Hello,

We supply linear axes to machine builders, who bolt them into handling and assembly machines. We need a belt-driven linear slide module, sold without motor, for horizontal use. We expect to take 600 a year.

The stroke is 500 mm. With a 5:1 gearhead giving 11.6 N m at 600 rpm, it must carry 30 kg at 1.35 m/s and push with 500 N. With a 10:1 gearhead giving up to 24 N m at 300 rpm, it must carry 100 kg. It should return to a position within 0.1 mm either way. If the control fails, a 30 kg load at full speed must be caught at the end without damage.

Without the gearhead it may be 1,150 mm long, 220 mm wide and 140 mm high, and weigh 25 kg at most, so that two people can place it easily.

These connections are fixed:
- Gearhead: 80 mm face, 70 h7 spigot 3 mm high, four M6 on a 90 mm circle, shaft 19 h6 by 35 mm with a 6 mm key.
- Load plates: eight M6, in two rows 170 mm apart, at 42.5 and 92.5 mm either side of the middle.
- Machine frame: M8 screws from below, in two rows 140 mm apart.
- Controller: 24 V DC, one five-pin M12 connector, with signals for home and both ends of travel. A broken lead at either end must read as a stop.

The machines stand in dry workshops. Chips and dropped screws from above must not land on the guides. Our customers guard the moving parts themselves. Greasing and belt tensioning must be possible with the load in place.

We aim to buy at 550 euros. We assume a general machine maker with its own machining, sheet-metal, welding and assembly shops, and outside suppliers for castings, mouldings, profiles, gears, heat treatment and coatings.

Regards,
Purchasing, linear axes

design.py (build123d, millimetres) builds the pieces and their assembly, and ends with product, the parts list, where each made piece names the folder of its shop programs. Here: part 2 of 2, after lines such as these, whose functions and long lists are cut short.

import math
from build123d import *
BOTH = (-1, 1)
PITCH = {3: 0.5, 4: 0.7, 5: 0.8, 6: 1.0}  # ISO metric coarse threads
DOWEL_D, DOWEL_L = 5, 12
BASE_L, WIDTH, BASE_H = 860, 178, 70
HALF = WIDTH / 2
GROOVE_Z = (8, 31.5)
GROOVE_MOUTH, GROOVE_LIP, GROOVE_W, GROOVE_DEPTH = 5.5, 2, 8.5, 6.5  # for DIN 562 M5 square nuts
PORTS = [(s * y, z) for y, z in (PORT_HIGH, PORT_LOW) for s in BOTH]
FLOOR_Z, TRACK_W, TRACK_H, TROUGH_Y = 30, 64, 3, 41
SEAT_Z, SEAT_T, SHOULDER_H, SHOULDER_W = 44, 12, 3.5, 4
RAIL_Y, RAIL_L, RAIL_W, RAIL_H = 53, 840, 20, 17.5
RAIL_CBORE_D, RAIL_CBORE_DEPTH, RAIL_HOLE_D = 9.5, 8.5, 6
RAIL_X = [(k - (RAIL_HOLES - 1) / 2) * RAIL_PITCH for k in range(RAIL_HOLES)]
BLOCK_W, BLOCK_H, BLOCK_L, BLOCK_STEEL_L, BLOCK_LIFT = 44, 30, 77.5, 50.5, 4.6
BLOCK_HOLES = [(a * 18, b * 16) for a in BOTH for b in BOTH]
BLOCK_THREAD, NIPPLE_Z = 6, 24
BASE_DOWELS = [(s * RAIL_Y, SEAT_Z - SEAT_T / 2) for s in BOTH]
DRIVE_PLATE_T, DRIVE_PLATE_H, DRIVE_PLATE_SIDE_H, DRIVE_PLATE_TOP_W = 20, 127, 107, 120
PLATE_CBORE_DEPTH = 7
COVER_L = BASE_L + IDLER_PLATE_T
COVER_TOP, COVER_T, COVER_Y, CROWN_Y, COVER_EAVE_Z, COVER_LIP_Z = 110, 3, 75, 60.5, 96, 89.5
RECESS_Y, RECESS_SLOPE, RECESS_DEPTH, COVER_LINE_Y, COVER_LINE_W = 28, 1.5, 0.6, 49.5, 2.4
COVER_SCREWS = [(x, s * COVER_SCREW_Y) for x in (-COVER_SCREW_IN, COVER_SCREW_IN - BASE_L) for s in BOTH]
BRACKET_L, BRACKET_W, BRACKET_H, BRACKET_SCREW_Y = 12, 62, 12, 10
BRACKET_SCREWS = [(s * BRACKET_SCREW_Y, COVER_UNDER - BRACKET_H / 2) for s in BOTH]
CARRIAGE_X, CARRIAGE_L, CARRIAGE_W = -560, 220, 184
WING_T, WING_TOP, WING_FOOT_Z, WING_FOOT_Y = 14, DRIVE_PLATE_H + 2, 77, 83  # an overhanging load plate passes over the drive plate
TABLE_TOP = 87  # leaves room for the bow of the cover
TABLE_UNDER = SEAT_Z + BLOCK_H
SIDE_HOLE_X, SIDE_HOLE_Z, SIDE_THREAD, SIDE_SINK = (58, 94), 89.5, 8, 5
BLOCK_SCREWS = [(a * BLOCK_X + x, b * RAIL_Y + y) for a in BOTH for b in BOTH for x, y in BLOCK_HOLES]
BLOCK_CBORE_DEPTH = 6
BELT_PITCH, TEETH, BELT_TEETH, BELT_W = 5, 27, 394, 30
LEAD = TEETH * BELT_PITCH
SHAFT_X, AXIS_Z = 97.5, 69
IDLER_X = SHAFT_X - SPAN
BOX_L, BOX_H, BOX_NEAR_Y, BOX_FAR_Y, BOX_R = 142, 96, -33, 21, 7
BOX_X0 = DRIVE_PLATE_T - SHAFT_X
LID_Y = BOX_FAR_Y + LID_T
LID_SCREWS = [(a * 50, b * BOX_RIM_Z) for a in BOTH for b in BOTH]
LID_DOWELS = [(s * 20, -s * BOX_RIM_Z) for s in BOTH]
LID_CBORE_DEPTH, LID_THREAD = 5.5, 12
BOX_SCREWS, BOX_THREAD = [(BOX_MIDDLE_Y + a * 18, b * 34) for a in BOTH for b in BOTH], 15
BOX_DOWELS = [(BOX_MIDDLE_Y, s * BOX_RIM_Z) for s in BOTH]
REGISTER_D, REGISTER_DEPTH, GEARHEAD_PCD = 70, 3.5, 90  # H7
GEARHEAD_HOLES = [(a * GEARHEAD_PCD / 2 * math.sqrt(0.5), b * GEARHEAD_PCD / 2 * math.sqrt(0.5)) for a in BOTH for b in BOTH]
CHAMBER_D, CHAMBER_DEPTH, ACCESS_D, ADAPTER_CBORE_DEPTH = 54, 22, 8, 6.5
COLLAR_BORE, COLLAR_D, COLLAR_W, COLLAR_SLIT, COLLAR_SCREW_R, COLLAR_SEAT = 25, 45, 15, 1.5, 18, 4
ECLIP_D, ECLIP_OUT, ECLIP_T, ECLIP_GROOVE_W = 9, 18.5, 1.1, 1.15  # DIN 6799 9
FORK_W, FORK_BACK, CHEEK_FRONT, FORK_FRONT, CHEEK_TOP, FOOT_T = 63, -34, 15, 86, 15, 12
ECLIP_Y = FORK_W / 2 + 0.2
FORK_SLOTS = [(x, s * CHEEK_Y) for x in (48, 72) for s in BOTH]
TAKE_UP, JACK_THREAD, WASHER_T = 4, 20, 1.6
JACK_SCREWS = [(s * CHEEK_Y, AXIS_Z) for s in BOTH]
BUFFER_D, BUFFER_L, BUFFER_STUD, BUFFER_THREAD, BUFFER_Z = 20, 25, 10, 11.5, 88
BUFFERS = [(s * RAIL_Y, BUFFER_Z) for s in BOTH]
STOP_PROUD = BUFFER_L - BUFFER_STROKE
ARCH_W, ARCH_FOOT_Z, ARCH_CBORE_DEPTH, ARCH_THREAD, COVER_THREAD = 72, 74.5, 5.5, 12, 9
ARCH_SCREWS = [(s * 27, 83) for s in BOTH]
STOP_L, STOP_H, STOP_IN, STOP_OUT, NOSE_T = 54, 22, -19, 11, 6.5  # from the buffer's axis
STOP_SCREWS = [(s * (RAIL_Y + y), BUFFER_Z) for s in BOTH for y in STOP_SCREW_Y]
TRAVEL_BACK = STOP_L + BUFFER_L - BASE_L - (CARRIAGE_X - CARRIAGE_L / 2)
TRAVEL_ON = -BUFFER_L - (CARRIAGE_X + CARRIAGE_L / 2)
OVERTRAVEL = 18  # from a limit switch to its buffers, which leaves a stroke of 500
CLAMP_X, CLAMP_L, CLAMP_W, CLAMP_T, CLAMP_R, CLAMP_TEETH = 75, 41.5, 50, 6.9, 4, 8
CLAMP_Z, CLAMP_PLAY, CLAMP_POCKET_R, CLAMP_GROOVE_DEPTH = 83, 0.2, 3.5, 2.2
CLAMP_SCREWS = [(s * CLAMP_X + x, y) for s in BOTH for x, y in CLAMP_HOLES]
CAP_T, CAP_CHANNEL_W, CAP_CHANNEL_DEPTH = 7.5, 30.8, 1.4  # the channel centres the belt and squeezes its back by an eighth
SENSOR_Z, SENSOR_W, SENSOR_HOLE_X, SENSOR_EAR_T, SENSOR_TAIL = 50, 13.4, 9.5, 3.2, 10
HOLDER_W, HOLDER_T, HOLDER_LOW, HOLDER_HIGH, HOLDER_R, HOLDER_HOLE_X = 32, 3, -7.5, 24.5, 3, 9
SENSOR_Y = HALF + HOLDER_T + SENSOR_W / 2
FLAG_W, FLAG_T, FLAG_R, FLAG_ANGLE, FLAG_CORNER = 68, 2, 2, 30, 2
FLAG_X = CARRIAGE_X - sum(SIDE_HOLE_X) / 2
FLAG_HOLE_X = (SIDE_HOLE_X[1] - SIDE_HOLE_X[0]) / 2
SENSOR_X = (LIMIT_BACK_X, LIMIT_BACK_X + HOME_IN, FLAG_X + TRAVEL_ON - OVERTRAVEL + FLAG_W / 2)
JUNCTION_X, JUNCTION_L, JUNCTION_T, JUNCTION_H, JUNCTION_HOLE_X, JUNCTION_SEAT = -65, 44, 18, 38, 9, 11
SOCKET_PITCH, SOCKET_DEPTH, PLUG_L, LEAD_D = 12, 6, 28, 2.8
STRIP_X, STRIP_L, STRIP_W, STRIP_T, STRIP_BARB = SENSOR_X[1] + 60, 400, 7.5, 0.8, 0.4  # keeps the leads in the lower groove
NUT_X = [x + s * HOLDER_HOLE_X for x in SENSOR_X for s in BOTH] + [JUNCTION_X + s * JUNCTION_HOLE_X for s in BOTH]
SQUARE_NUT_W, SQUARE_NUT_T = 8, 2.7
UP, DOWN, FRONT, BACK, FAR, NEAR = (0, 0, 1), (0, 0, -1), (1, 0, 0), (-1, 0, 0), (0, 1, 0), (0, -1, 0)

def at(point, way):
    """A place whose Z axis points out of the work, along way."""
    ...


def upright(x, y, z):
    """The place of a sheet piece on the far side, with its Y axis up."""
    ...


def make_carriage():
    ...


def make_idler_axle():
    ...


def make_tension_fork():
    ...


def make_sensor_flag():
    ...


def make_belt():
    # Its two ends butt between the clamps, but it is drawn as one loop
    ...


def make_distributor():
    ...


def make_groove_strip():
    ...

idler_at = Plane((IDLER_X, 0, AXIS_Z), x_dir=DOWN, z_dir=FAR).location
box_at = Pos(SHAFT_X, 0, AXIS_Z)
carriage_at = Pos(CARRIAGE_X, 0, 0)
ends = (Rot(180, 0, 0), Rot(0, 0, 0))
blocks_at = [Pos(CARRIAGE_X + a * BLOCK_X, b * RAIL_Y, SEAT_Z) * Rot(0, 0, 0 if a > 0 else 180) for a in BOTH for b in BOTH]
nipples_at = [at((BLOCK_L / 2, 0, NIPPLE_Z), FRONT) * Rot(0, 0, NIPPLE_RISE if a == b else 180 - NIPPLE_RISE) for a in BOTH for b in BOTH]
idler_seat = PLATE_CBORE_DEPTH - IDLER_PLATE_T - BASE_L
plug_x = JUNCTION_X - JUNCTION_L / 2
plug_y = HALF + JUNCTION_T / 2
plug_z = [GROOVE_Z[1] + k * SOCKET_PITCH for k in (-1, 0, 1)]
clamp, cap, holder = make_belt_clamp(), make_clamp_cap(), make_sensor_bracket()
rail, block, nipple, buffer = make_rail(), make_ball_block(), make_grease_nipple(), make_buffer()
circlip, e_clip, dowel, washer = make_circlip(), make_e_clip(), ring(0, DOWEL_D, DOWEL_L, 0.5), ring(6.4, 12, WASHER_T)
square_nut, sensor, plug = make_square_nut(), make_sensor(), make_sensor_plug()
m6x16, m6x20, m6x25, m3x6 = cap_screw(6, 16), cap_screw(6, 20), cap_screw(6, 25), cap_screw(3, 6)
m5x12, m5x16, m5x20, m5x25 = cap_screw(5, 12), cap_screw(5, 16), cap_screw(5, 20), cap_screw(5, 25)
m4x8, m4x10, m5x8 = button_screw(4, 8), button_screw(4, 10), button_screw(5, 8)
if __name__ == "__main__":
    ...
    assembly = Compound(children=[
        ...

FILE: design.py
        idler_at * make_idler_axle(),  # Idler axle-1
        *[idler_at * end * Pos(0, 0, ECLIP_Y) * e_clip for end in ends],  # Axle clip
        Pos(IDLER_X, 0, AXIS_Z) * make_tension_fork(),  # Tension fork-1
        box_at * make_belt(),  # Belt-1
        *[Pos(-BASE_L / 2, s * RAIL_Y, SEAT_Z) * rail for s in BOTH],  # Rail
        *[place * block for place in blocks_at],  # Ball block
        *[place * seat * nipple for place, seat in zip(blocks_at, nipples_at)],  # Grease nipple
        carriage_at * make_carriage(),  # Carriage-1
        *[carriage_at * Pos(s * CLAMP_X, 0, CLAMP_Z) * clamp for s in BOTH],  # Belt clamp
        *[carriage_at * Pos(s * CLAMP_X, 0, CLAMP_Z + CLAMP_T) * cap for s in BOTH],  # Clamp cap
        *[at((x, y, z), way) * buffer for x, way in ((STOP_L - BASE_L, FRONT), (0, BACK)) for y, z in BUFFERS],  # Buffer
        upright(FLAG_X, CARRIAGE_W / 2, SIDE_HOLE_Z) * make_sensor_flag(),  # Sensor flag-1
        *[upright(x, HALF, GROOVE_Z[1]) * holder for x in SENSOR_X],  # Sensor bracket
        *[Pos(x, HALF + HOLDER_T, SENSOR_Z) * sensor for x in SENSOR_X],  # Sensor
        Pos(JUNCTION_X, HALF, GROOVE_Z[1]) * make_distributor(),  # Distributor-1
        *[at((plug_x, plug_y, z), BACK) * plug for z in plug_z],  # Sensor plug
        at((STRIP_X + STRIP_L / 2, HALF, GROOVE_Z[0]), FAR) * make_groove_strip(),  # Groove strip-1
        *[at((x - DOWEL_L / 2, y, z), FRONT) * dowel for x in (0, -BASE_L) for y, z in BASE_DOWELS],  # Base dowel
        *[box_at * at((BOX_X0 - DOWEL_L / 2, y, z), FRONT) * dowel for y, z in BOX_DOWELS],  # Box dowel
        *[box_at * at((x, BOX_FAR_Y - DOWEL_L / 2, z), FAR) * dowel for x, z in LID_DOWELS],  # Lid dowel
        *[Pos(x - BASE_L / 2, s * RAIL_Y, SEAT_Z + RAIL_H - RAIL_CBORE_DEPTH) * m5x20 for s in BOTH for x in RAIL_X],  # Rail screw
        *[at((DRIVE_PLATE_T - PLATE_CBORE_DEPTH, y, z), FRONT) * m6x25 for y, z in PORTS],  # Drive plate screw
        *[at((idler_seat, y, z), BACK) * m6x20 for y, z in PORTS],  # Idler plate screw
        *[at((idler_seat, y, z), BACK) * m6x20 for y, z in STOP_SCREWS],  # Stop screw
        *[at((ARCH_CBORE_DEPTH - STOP_PROUD, y, z), BACK) * m5x20 for y, z in ARCH_SCREWS],  # Arch screw
        *[at((PLATE_CBORE_DEPTH, y, AXIS_Z + z), BACK) * m6x25 for y, z in BOX_SCREWS],  # Box screw
        *[box_at * at((x, LID_Y - LID_CBORE_DEPTH, z), FAR) * m5x16 for x, z in LID_SCREWS],  # Lid screw
        *[box_at * at((x, BOX_FAR_Y + ADAPTER_CBORE_DEPTH, z), NEAR) * m6x16 for x, z in GEARHEAD_HOLES],  # Adapter screw
        *[at((BRACKET_L - BASE_L, y, z), FRONT) * m5x20 for y, z in BRACKET_SCREWS],  # Bracket screw
        *[Pos(x, y, COVER_TOP - RECESS_DEPTH) * m4x10 for x, y in COVER_SCREWS],  # Cover screw
        *[Pos(IDLER_X + x, y, FLOOR_Z + FOOT_T) * washer for x, y in FORK_SLOTS],  # Fork washer
        *[Pos(IDLER_X + x, y, FLOOR_Z + FOOT_T + WASHER_T) * m6x25 for x, y in FORK_SLOTS],  # Fork screw
        *[at((idler_seat, y, z), BACK) * m6x25 for y, z in JACK_SCREWS],  # Jack screw
        *[carriage_at * Pos(x, y, TABLE_TOP - BLOCK_CBORE_DEPTH) * m5x12 for x, y in BLOCK_SCREWS],  # Block screw
        *[carriage_at * Pos(x, y, CLAMP_Z + CLAMP_T + CAP_T) * m5x25 for x, y in CLAMP_SCREWS],  # Clamp screw
        *[at((FLAG_X + s * FLAG_HOLE_X, CARRIAGE_W / 2 + FLAG_T, SIDE_HOLE_Z), FAR) * m4x8 for s in BOTH],  # Flag screw
        *[at((x, HALF - GROOVE_LIP, GROOVE_Z[1]), FAR) * square_nut for x in NUT_X],  # Square nut
        *[at((x, HALF + HOLDER_T, GROOVE_Z[1]), FAR) * m5x8 for x in NUT_X[:-2]],  # Groove screw
        *[at((x, HALF + JUNCTION_SEAT, GROOVE_Z[1]), FAR) * m5x16 for x in NUT_X[-2:]],  # Distributor screw
        *[at((x + s * SENSOR_HOLE_X, HALF + HOLDER_T + SENSOR_EAR_T, SENSOR_Z), FAR) * m3x6 for x in SENSOR_X for s in BOTH],  # Sensor screw
    ])

    def copies(name, last, first=1):
        return [f"{name}-{k}" for k in range(first, last + 1)]

    def made(name, material, finish="anodised aluminium", **more):
        return {name: {"folder": name.lower().replace(" ", "_"), "material": material, "finish": finish, **more}}

    def thread(male, d, pitch, start, end):
        return {"male": male, "d": d, "pitch": pitch, "from": start, "to": end}

    def put(names, way, travel):
        return {"put": [names] if isinstance(names, str) else names, "from": way, "travel": travel}

    def lead(sensor_x, plug_level, *between):
        """A sensor's lead, from its tail to its plug."""
        start = ["frame", [sensor_x, SENSOR_Y, SENSOR_Z - SENSOR_TAIL], DOWN]
        end = ["frame", [plug_x - PLUG_L, plug_y, plug_level], FRONT]
        return {"d": LEAD_D, "finish": "black rubber", "through": [start, *[["frame", *point] for point in between], end]}

    def in_groove(sensor_x, level, leaves):
        """Points that take a lead into the lower groove, along it, and out again."""
        y, z = HALF - GROOVE_DEPTH + LEAD_D / 2 + 0.5, GROOVE_Z[0]
        return [([sensor_x + 16, HALF + 6, z + 2], (1, -0.4, -0.4)), ([sensor_x + 32, HALF - 1, z + level / 2], (1, -0.35, 0)), ([sensor_x + 52, y, z + level], FRONT),
                ([leaves - 20, y, z + level], FRONT), ([leaves, HALF - 1, z + level / 2], (1, 0.35, 0)), ([leaves + 18, HALF + 5, z + 1], (1, 0.25, 0.15))]

    EXTRUDED, MILLED = "aluminium 6063-T6", "aluminium 6061-T6"
    GUIDE = "linear guide slide HGR20 x 840 with two HGH20CA blocks"
    THIN_BEARING = "ball bearing 6906-2RS, 30 x 47 x 9"

    product = {
        "name": "Semi-enclosed timing-belt linear slide, 178 size",
        "yearly": 600,
        "pieces": {
            **made("Base", EXTRUDED), **made("Cover", EXTRUDED), **made("Carriage", EXTRUDED),
            **made("Drive plate", MILLED), **made("Idler plate", MILLED), **made("Cover bracket", MILLED),
            **made("Drive box", MILLED), **made("Box lid", MILLED), **made("Motor adapter", MILLED),
            **made("Tension fork", MILLED), **made("Stop arch", MILLED), **made("Stop block", MILLED),
            **made("Drive pulley", MILLED, set=True), **made("Idler pulley", MILLED, set=True), **made("Pulley flange", MILLED),
            **made("Belt clamp", MILLED), **made("Clamp cap", MILLED),
            **made("Drive shaft", "steel C45", "blackened steel"), **made("Idler axle", "steel C45", "blackened steel"),
            **made("Idler spacer", "free-cutting steel 11SMnPb30", "blackened steel"),
            **made("Sensor bracket", "steel DC01", "zinc steel"), **made("Sensor flag", "steel DC01", "zinc steel"),
            "Belt": {"bought": f"open-ended timing belt HTD 5M, {BELT_W} x {BELT_TEETH * BELT_PITCH}, polyurethane with steel cords", "material": "TPU", "finish": "black rubber", "grams": 240},
            "Rail": {"bought": GUIDE, "material": "steel", "finish": "steel", "grams": 1860},
            "Ball block": {"bought": GUIDE, "material": "steel", "finish": "steel", "grams": 300,
                           "threads": [thread(False, 5, PITCH[5], [x, y, BLOCK_H], [x, y, BLOCK_H - BLOCK_THREAD]) for x, y in BLOCK_HOLES]
                           + [thread(False, 6, 0.75, [BLOCK_L / 2, 0, NIPPLE_Z], [BLOCK_L / 2 - 7, 0, NIPPLE_Z])]},
            "Grease nipple": {"bought": "90 degree grease nipple DIN 71412 C M6x0.75", "material": "steel", "finish": "zinc steel", "grams": 8,
                              "threads": [thread(True, 6, 0.75, [0, 0, 0], [0, 0, -5])]},
            "Buffer": {"bought": "polyurethane buffer 20 x 25, 90 Shore A, with M6 x 10 stud", "material": "TPU", "finish": "black rubber", "grams": 16,
                       "threads": [thread(True, 6, PITCH[6], [0, 0, 0], [0, 0, -BUFFER_STUD])]},
            "Drive bearing inner": {"bought": "BEARING 6203"}, "Drive bearing outer": {"bought": "BEARING 6203"},
            "Hub bearing inner": {"bought": THIN_BEARING, "material": "steel", "finish": "steel", "grams": 17},
            "Hub bearing outer": {"bought": THIN_BEARING, "material": "steel", "finish": "steel", "grams": 33},
            "Idler bearing inner": {"bought": "BEARING 6002"}, "Idler bearing outer": {"bought": "BEARING 6002"},
            "Circlip": {"bought": "internal circlip DIN 472 32 x 1.2", "material": "spring steel", "finish": "blackened steel", "grams": 2.2, "flexible": True},
            "Axle clip": {"bought": f"DIN6799 {ECLIP_D}"},
            "Pulley key": {"bought": "parallel key DIN 6885 A 6 x 6 x 28", "material": "steel C45", "finish": "steel", "grams": 7.5},
            "Clamp collar": {"bought": "slit clamp collar 25 x 45 x 15 for an M6 screw", "material": "steel C45", "finish": "blackened steel", "grams": 115,
                             "threads": [thread(False, 6, PITCH[6], [COLLAR_SCREW_R, -COLLAR_SLIT / 2, 0], [COLLAR_SCREW_R, -13.5, 0])]},
            "Sensor": {"bought": "slot photo sensor EE-SX672-WR 24 V 35 mA with four-core lead", "material": "PBT-GF30", "finish": "black plastic", "grams": 18},
            "Sensor plug": {"bought": "keyed M8 plug, 3 pins, 30 V 3 A", "material": "PA6", "finish": "black plastic", "grams": 6,
                            "threads": [thread(True, 8, 1, [0, 0, 0], [0, 0, -SOCKET_DEPTH])]},
            "Distributor": {"bought": "passive sensor distributor, three M8 sockets to one M12 5-pin connector, 30 V 3 A", "material": "PA6", "finish": "dark grey plastic", "grams": 45,
                            "threads": [thread(False, 8, 1, [-JUNCTION_L / 2, JUNCTION_T / 2, k * SOCKET_PITCH], [SOCKET_DEPTH + 1 - JUNCTION_L / 2, JUNCTION_T / 2, k * SOCKET_PITCH]) for k in (-1, 0, 1)]},
            "Groove strip": {"bought": f"soft cover strip for a {GROOVE_MOUTH} mm groove, {STRIP_L} long", "material": "TPE", "finish": "black rubber", "grams": 5},
            "Square nut": {"bought": "square nut DIN 562 M5", "material": "steel", "finish": "zinc steel", "grams": 1, "threads": [thread(False, 5, PITCH[5], [0, 0, 0], [0, 0, -SQUARE_NUT_T])]},
            **{name: {"bought": f"ISO2338 {DOWEL_D}x{DOWEL_L}"} for name in ("Base dowel", "Box dowel", "Lid dowel")},
            **{name: {"bought": f"ISO4762 {size}", "finish": "blackened steel"} for name, size in {
                "Rail screw": "M5x20", "Drive plate screw": "M6x25", "Idler plate screw": "M6x20", "Box screw": "M6x25", "Lid screw": "M5x16", "Bracket screw": "M5x20",
                "Fork screw": "M6x25", "Jack screw": "M6x25", "Block screw": "M5x12", "Clamp screw": "M5x25", "Distributor screw": "M5x16", "Sensor screw": "M3x6",
                "Stop screw": "M6x20", "Arch screw": "M5x20", "Adapter screw": "M6x16", "Collar screw": "M6x16"}.items()},
            "Cover screw": {"bought": "ISO7380 M4x10"}, "Flag screw": {"bought": "ISO7380 M4x8"}, "Groove screw": {"bought": "ISO7380 M5x8"},
            "Fork washer": {"bought": "ISO7089 M6"},
        },
        "bodies": {
            "frame": ["Base-1"],
            "carriage": ["Carriage-1", "Sensor flag-1", *copies("Ball block", 4), *copies("Grease nipple", 4), *copies("Block screw", 16), *copies("Belt clamp", 2),
                         *copies("Clamp cap", 2), *copies("Clamp screw", 8), *copies("Flag screw", 2)],
            "input shaft": ["Drive shaft-1", "Drive pulley-1", "Pulley key-1", *copies("Pulley flange", 2), "Drive bearing inner-1", "Hub bearing inner-1", "Clamp collar-1", "Collar screw-1"],
            "idler": ["Idler pulley-1", *copies("Pulley flange", 4, 3), *copies("Idler bearing outer", 2), *copies("Circlip", 2)],
        },
        # Every screw in the carriage, the rails and the drive box goes in with medium threadlocker, and the jack screws have a locking patch.
        # The idler's bearings are pressed in wet with retaining compound; these films are left out
        "joins": [
            *[[flange, "Drive pulley-1", "stake"] for flange in copies("Pulley flange", 2)],
            *[[flange, "Idler pulley-1", "stake"] for flange in copies("Pulley flange", 4, 3)],
            *[[f"Idler spacer-{k}", f"Idler bearing inner-{k}", "press"] for k in (1, 2)],
            *[[outer, "Idler pulley-1", "press"] for outer in copies("Idler bearing outer", 2)],
            *[[pin, "Base-1", "press"] for pin in copies("Base dowel", 4)],
            *[[pin, "Drive box-1", "press"] for pin in copies("Box dowel", 2) + copies("Lid dowel", 2)],
            *[[name, "Drive shaft-1", "press"] for name in ("Drive pulley-1", "Pulley key-1", "Drive bearing inner-1", "Hub bearing inner-1")],
            ["Clamp collar-1", "Drive shaft-1", "clamp"],
            ["Groove strip-1", "Base-1", "snap"],
        ],
        "joints": [
            {"name": "travel", "type": "slide", "on": "frame", "moves": "carriage", "at": [CARRIAGE_X, 0, TABLE_UNDER], "axis": FRONT, "range": [TRAVEL_BACK, TRAVEL_ON]},
            {"name": "input", "type": "hinge", "on": "frame", "moves": "input shaft", "at": [SHAFT_X, 0, AXIS_Z], "axis": FAR, "range": [TRAVEL_BACK * 360 / LEAD, TRAVEL_ON * 360 / LEAD]},
            {"name": "idler", "type": "hinge", "on": "frame", "moves": "idler", "at": [IDLER_X, 0, AXIS_Z], "axis": FAR},
        ],
        # The fastest rated move, 30 kg at 1.35 m/s, holds 31 J. Braking from a limit switch with 600 N takes 11 J of it, and the buffers the rest in about 8 mm.
        # A pair of buffers takes 31 J in its whole stroke; the metal stop behind it keeps the nipples 2 mm and the idler 4 mm clear.
        "stops": [{"joint": "travel", "at": TRAVEL_BACK, "between": ["Carriage-1", "Buffer-1"]}, {"joint": "travel", "at": TRAVEL_ON, "between": ["Carriage-1", "Buffer-3"]}],
        # The belt is set to 600 N a run behind a 5:1 gearhead and to 1,100 N behind a 10:1, so that neither run goes slack.
        # The buyer limits the servo to a thrust of that size, and to 24 N m at the input at most, which the teeth in mesh bear.
        # It is set with the cover on: a long hex key reaches the fork's screws through the side slots, and the jack screws are turned from outside.
        "couples": [
            {"follows": "travel", "drive": "input", "ratio": LEAD / 360, "between": ["Belt clamp-2", "Drive pulley-1"], "belt": "Belt-1"},
            {"follows": "idler", "drive": "input", "between": ["Idler pulley-1", "Drive pulley-1"], "belt": "Belt-1"},
        ],
        # It carries 100 kg behind a 10:1 gearhead, and 30 kg behind a 5:1.
        "tools": [{"on": "Carriage-1", "at": [CARRIAGE_X, 0, WING_TOP], "payload_kg": 100}],
        "carries": [{"on": ["Carriage-1"], "newtons": 1000}],
        # Supply: 24 V DC, 0.11 A, from an output of the buyer's controller that is fused at 1 A, through the distributor's M12 connector (pin 1 +24 V, pin 3 0 V).
        # Back limit, Sensor-1: first lead, Sensor plug-1, M12 pin 4. Home, Sensor-2: second lead, Sensor plug-2, pin 2.
        # Front limit, Sensor-3: third lead, Sensor plug-3, pin 5. Each lead has +24 V, 0 V, signal and a mode core.
        # The mode core joins +24 V in the plug, so that a sensor conducts while it is clear and a broken lead stops the axis.
        # The axis is sold bare: servo, gearhead, brake, encoder, stop circuit, earthing and the guard over the open slots are the buyer's.
        "cables": [
            lead(SENSOR_X[0], plug_z[0], *in_groove(SENSOR_X[0], -1.6, plug_x - 85)),
            lead(SENSOR_X[1], plug_z[1], *in_groove(SENSOR_X[1], 1.6, plug_x - 135), ([SENSOR_X[2] + 20, SENSOR_Y + 2, 15], (1, 0, 0.25))),
            lead(SENSOR_X[2], plug_z[2], ([SENSOR_X[2] + 17, SENSOR_Y, 25], FRONT)),
        ],
        "order": [
            {"put": ["Base-1"]},
            put(copies("Base dowel", 2), FRONT, 20), put(copies("Base dowel", 4, 3), BACK, 20),
            # Each rail is held against its own shoulder while it is screwed down; the two shoulders are parallel within 0.02.
            put(copies("Rail", 2), UP, 40), put(copies("Rail screw", 28), UP, 40),
            *[{"group": f"runner {k}", "steps": [{"put": [f"Ball block-{k}"]}, put(f"Grease nipple-{k}", BACK if k < 3 else FRONT, 20)]} for k in range(1, 5)],
            put("@runner 1", BACK, 300), put("@runner 2", BACK, 300), put("@runner 3", FRONT, 560), put("@runner 4", FRONT, 560),
            *[{"group": f"idler bearing {k}", "steps": [{"put": [f"Idler bearing inner-{k}", f"Idler bearing outer-{k}"]}, put(f"Idler spacer-{k}", way, 15)]}
              for k, way in ((1, NEAR), (2, FAR))],
            {"group": "idler wheel", "steps": [
                {"put": ["Idler pulley-1"]}, put("Pulley flange-3", NEAR, 10), put("Pulley flange-4", FAR, 10),
                put("Circlip-1", NEAR, 20), put("Circlip-2", FAR, 20), put("@idler bearing 1", NEAR, 20), put("@idler bearing 2", FAR, 20)]},
            {"group": "tensioner", "steps": [{"put": ["Tension fork-1"]}, put("@idler wheel", UP, 60), put("Idler axle-1", NEAR, 80), put(copies("Axle clip", 2), UP, 25)]},
            put("@tensioner", UP, 70),
            *[{"group": f"fork bolt {k}", "steps": [{"put": [f"Fork screw-{k}"]}, put(f"Fork washer-{k}", DOWN, 30)]} for k in range(1, 5)],
            *[put(f"@fork bolt {k}", UP, 60) for k in range(1, 5)],
            {"group": "drive wheel", "steps": [{"put": ["Drive pulley-1"]}, put("Pulley flange-1", NEAR, 10), put("Pulley flange-2", FAR, 10)]},
            {"group": "spindle", "steps": [
                {"put": ["Drive shaft-1"]}, put("Pulley key-1", UP, 10), put("@drive wheel", NEAR, 60),
                put(["Drive bearing inner-1", "Drive bearing outer-1"], NEAR, 20), put(["Hub bearing inner-1", "Hub bearing outer-1"], FAR, 40)]},
            {"group": "drive head", "steps": [
                {"put": ["Drive box-1"]}, put(copies("Lid dowel", 2), FAR, 20), put(copies("Box dowel", 2), BACK, 20), put("@spindle", FAR, 60),
                put("Drive plate-1", BACK, 20), put(copies("Box screw", 4), BACK, 35),
                put("Stop arch-1", BACK, 20), put(copies("Arch screw", 2), BACK, 25), put(copies("Buffer", 4, 3), BACK, 20)]},
            put("@drive head", FRONT, 40), put(copies("Drive plate screw", 4), FRONT, 35),
            {"group": "idler end", "steps": [
                {"put": ["Idler plate-1"]}, put(copies("Stop block", 2), FRONT, 20), put(copies("Stop screw", 4), BACK, 30), put(copies("Buffer", 2), FRONT, 20),
                put("Cover bracket-1", FRONT, 20), put(copies("Bracket screw", 2), FRONT, 25)]},
            put("@idler end", BACK, 100), put(copies("Idler plate screw", 4), BACK, 30), put(copies("Jack screw", 2), BACK, 40),
            # The near blocks are screwed first, against the carriage's rib.
            put("Carriage-1", UP, 50), put(copies("Block screw", 16), UP, 40), put(copies("Belt clamp", 2), UP, 30),
            # The belt goes round the drive pulley while the side of the box is still open.
            {"put": ["Belt-1"], "in_place": "threaded"},
            {"group": "lid", "steps": [{"put": ["Box lid-1"]}, put("Motor adapter-1", FAR, 20), put(copies("Adapter screw", 4), NEAR, 25)]},
            put("@lid", FAR, 50), put(copies("Lid screw", 4), FAR, 40),
            {"group": "collar", "steps": [{"put": ["Clamp collar-1"]}, put("Collar screw-1", FRONT, 40)]},
            put("@collar", FAR, 30),
            put(copies("Clamp cap", 2), UP, 30), put(copies("Clamp screw", 8), UP, 40),
            put(copies("Square nut", 8, 5), BACK, COVER_L), put(copies("Square nut", 4), BACK, round(COVER_L + NUT_X[3]) + 10),
            put(copies("Sensor bracket", 3), FAR, 20), put(copies("Groove screw", 6), FAR, 20),
            put(copies("Sensor", 3), FAR, 20), put(copies("Sensor screw", 6), FAR, 20),
            put("Distributor-1", FAR, 20), put(copies("Distributor screw", 2), FAR, 30), put(copies("Sensor plug", 3), BACK, 15),
            put("Groove strip-1", FAR, 10), put("Sensor flag-1", FAR, 20), put(copies("Flag screw", 2), FAR, 20),
            put("Cover-1", UP, 40), put(copies("Cover screw", 4), UP, 30),
        ],
        "show": [{"move": {"input": mm * 360 / LEAD}, "seconds": seconds} for mm, seconds in (
            (TRAVEL_ON - OVERTRAVEL, 1.5), (TRAVEL_BACK + OVERTRAVEL, 1.8), (120, 0.9), (300, 0.8), (0, 1.1))],
        # The buyer's 750 W servo gives 11.6 N m through a 5:1 gearhead, or 540 N at the belt.
        "spec": {"grams": 23000, "size": [COVER_L + DRIVE_PLATE_T + BOX_L, None, WING_TOP], "volts": 24,
                 "mates": [["Motor adapter-1", f"PCD {GEARHEAD_PCD}"], ["Carriage-1", "M6"]],
                 "work": [{"drive": "input", "by": "motor", "out": "travel", "travel": TRAVEL_ON - TRAVEL_BACK, "newtons": 500, "rated": 11600}],
                 "loads": [{"joint": "input", "newton_metres": 24}]},
    }
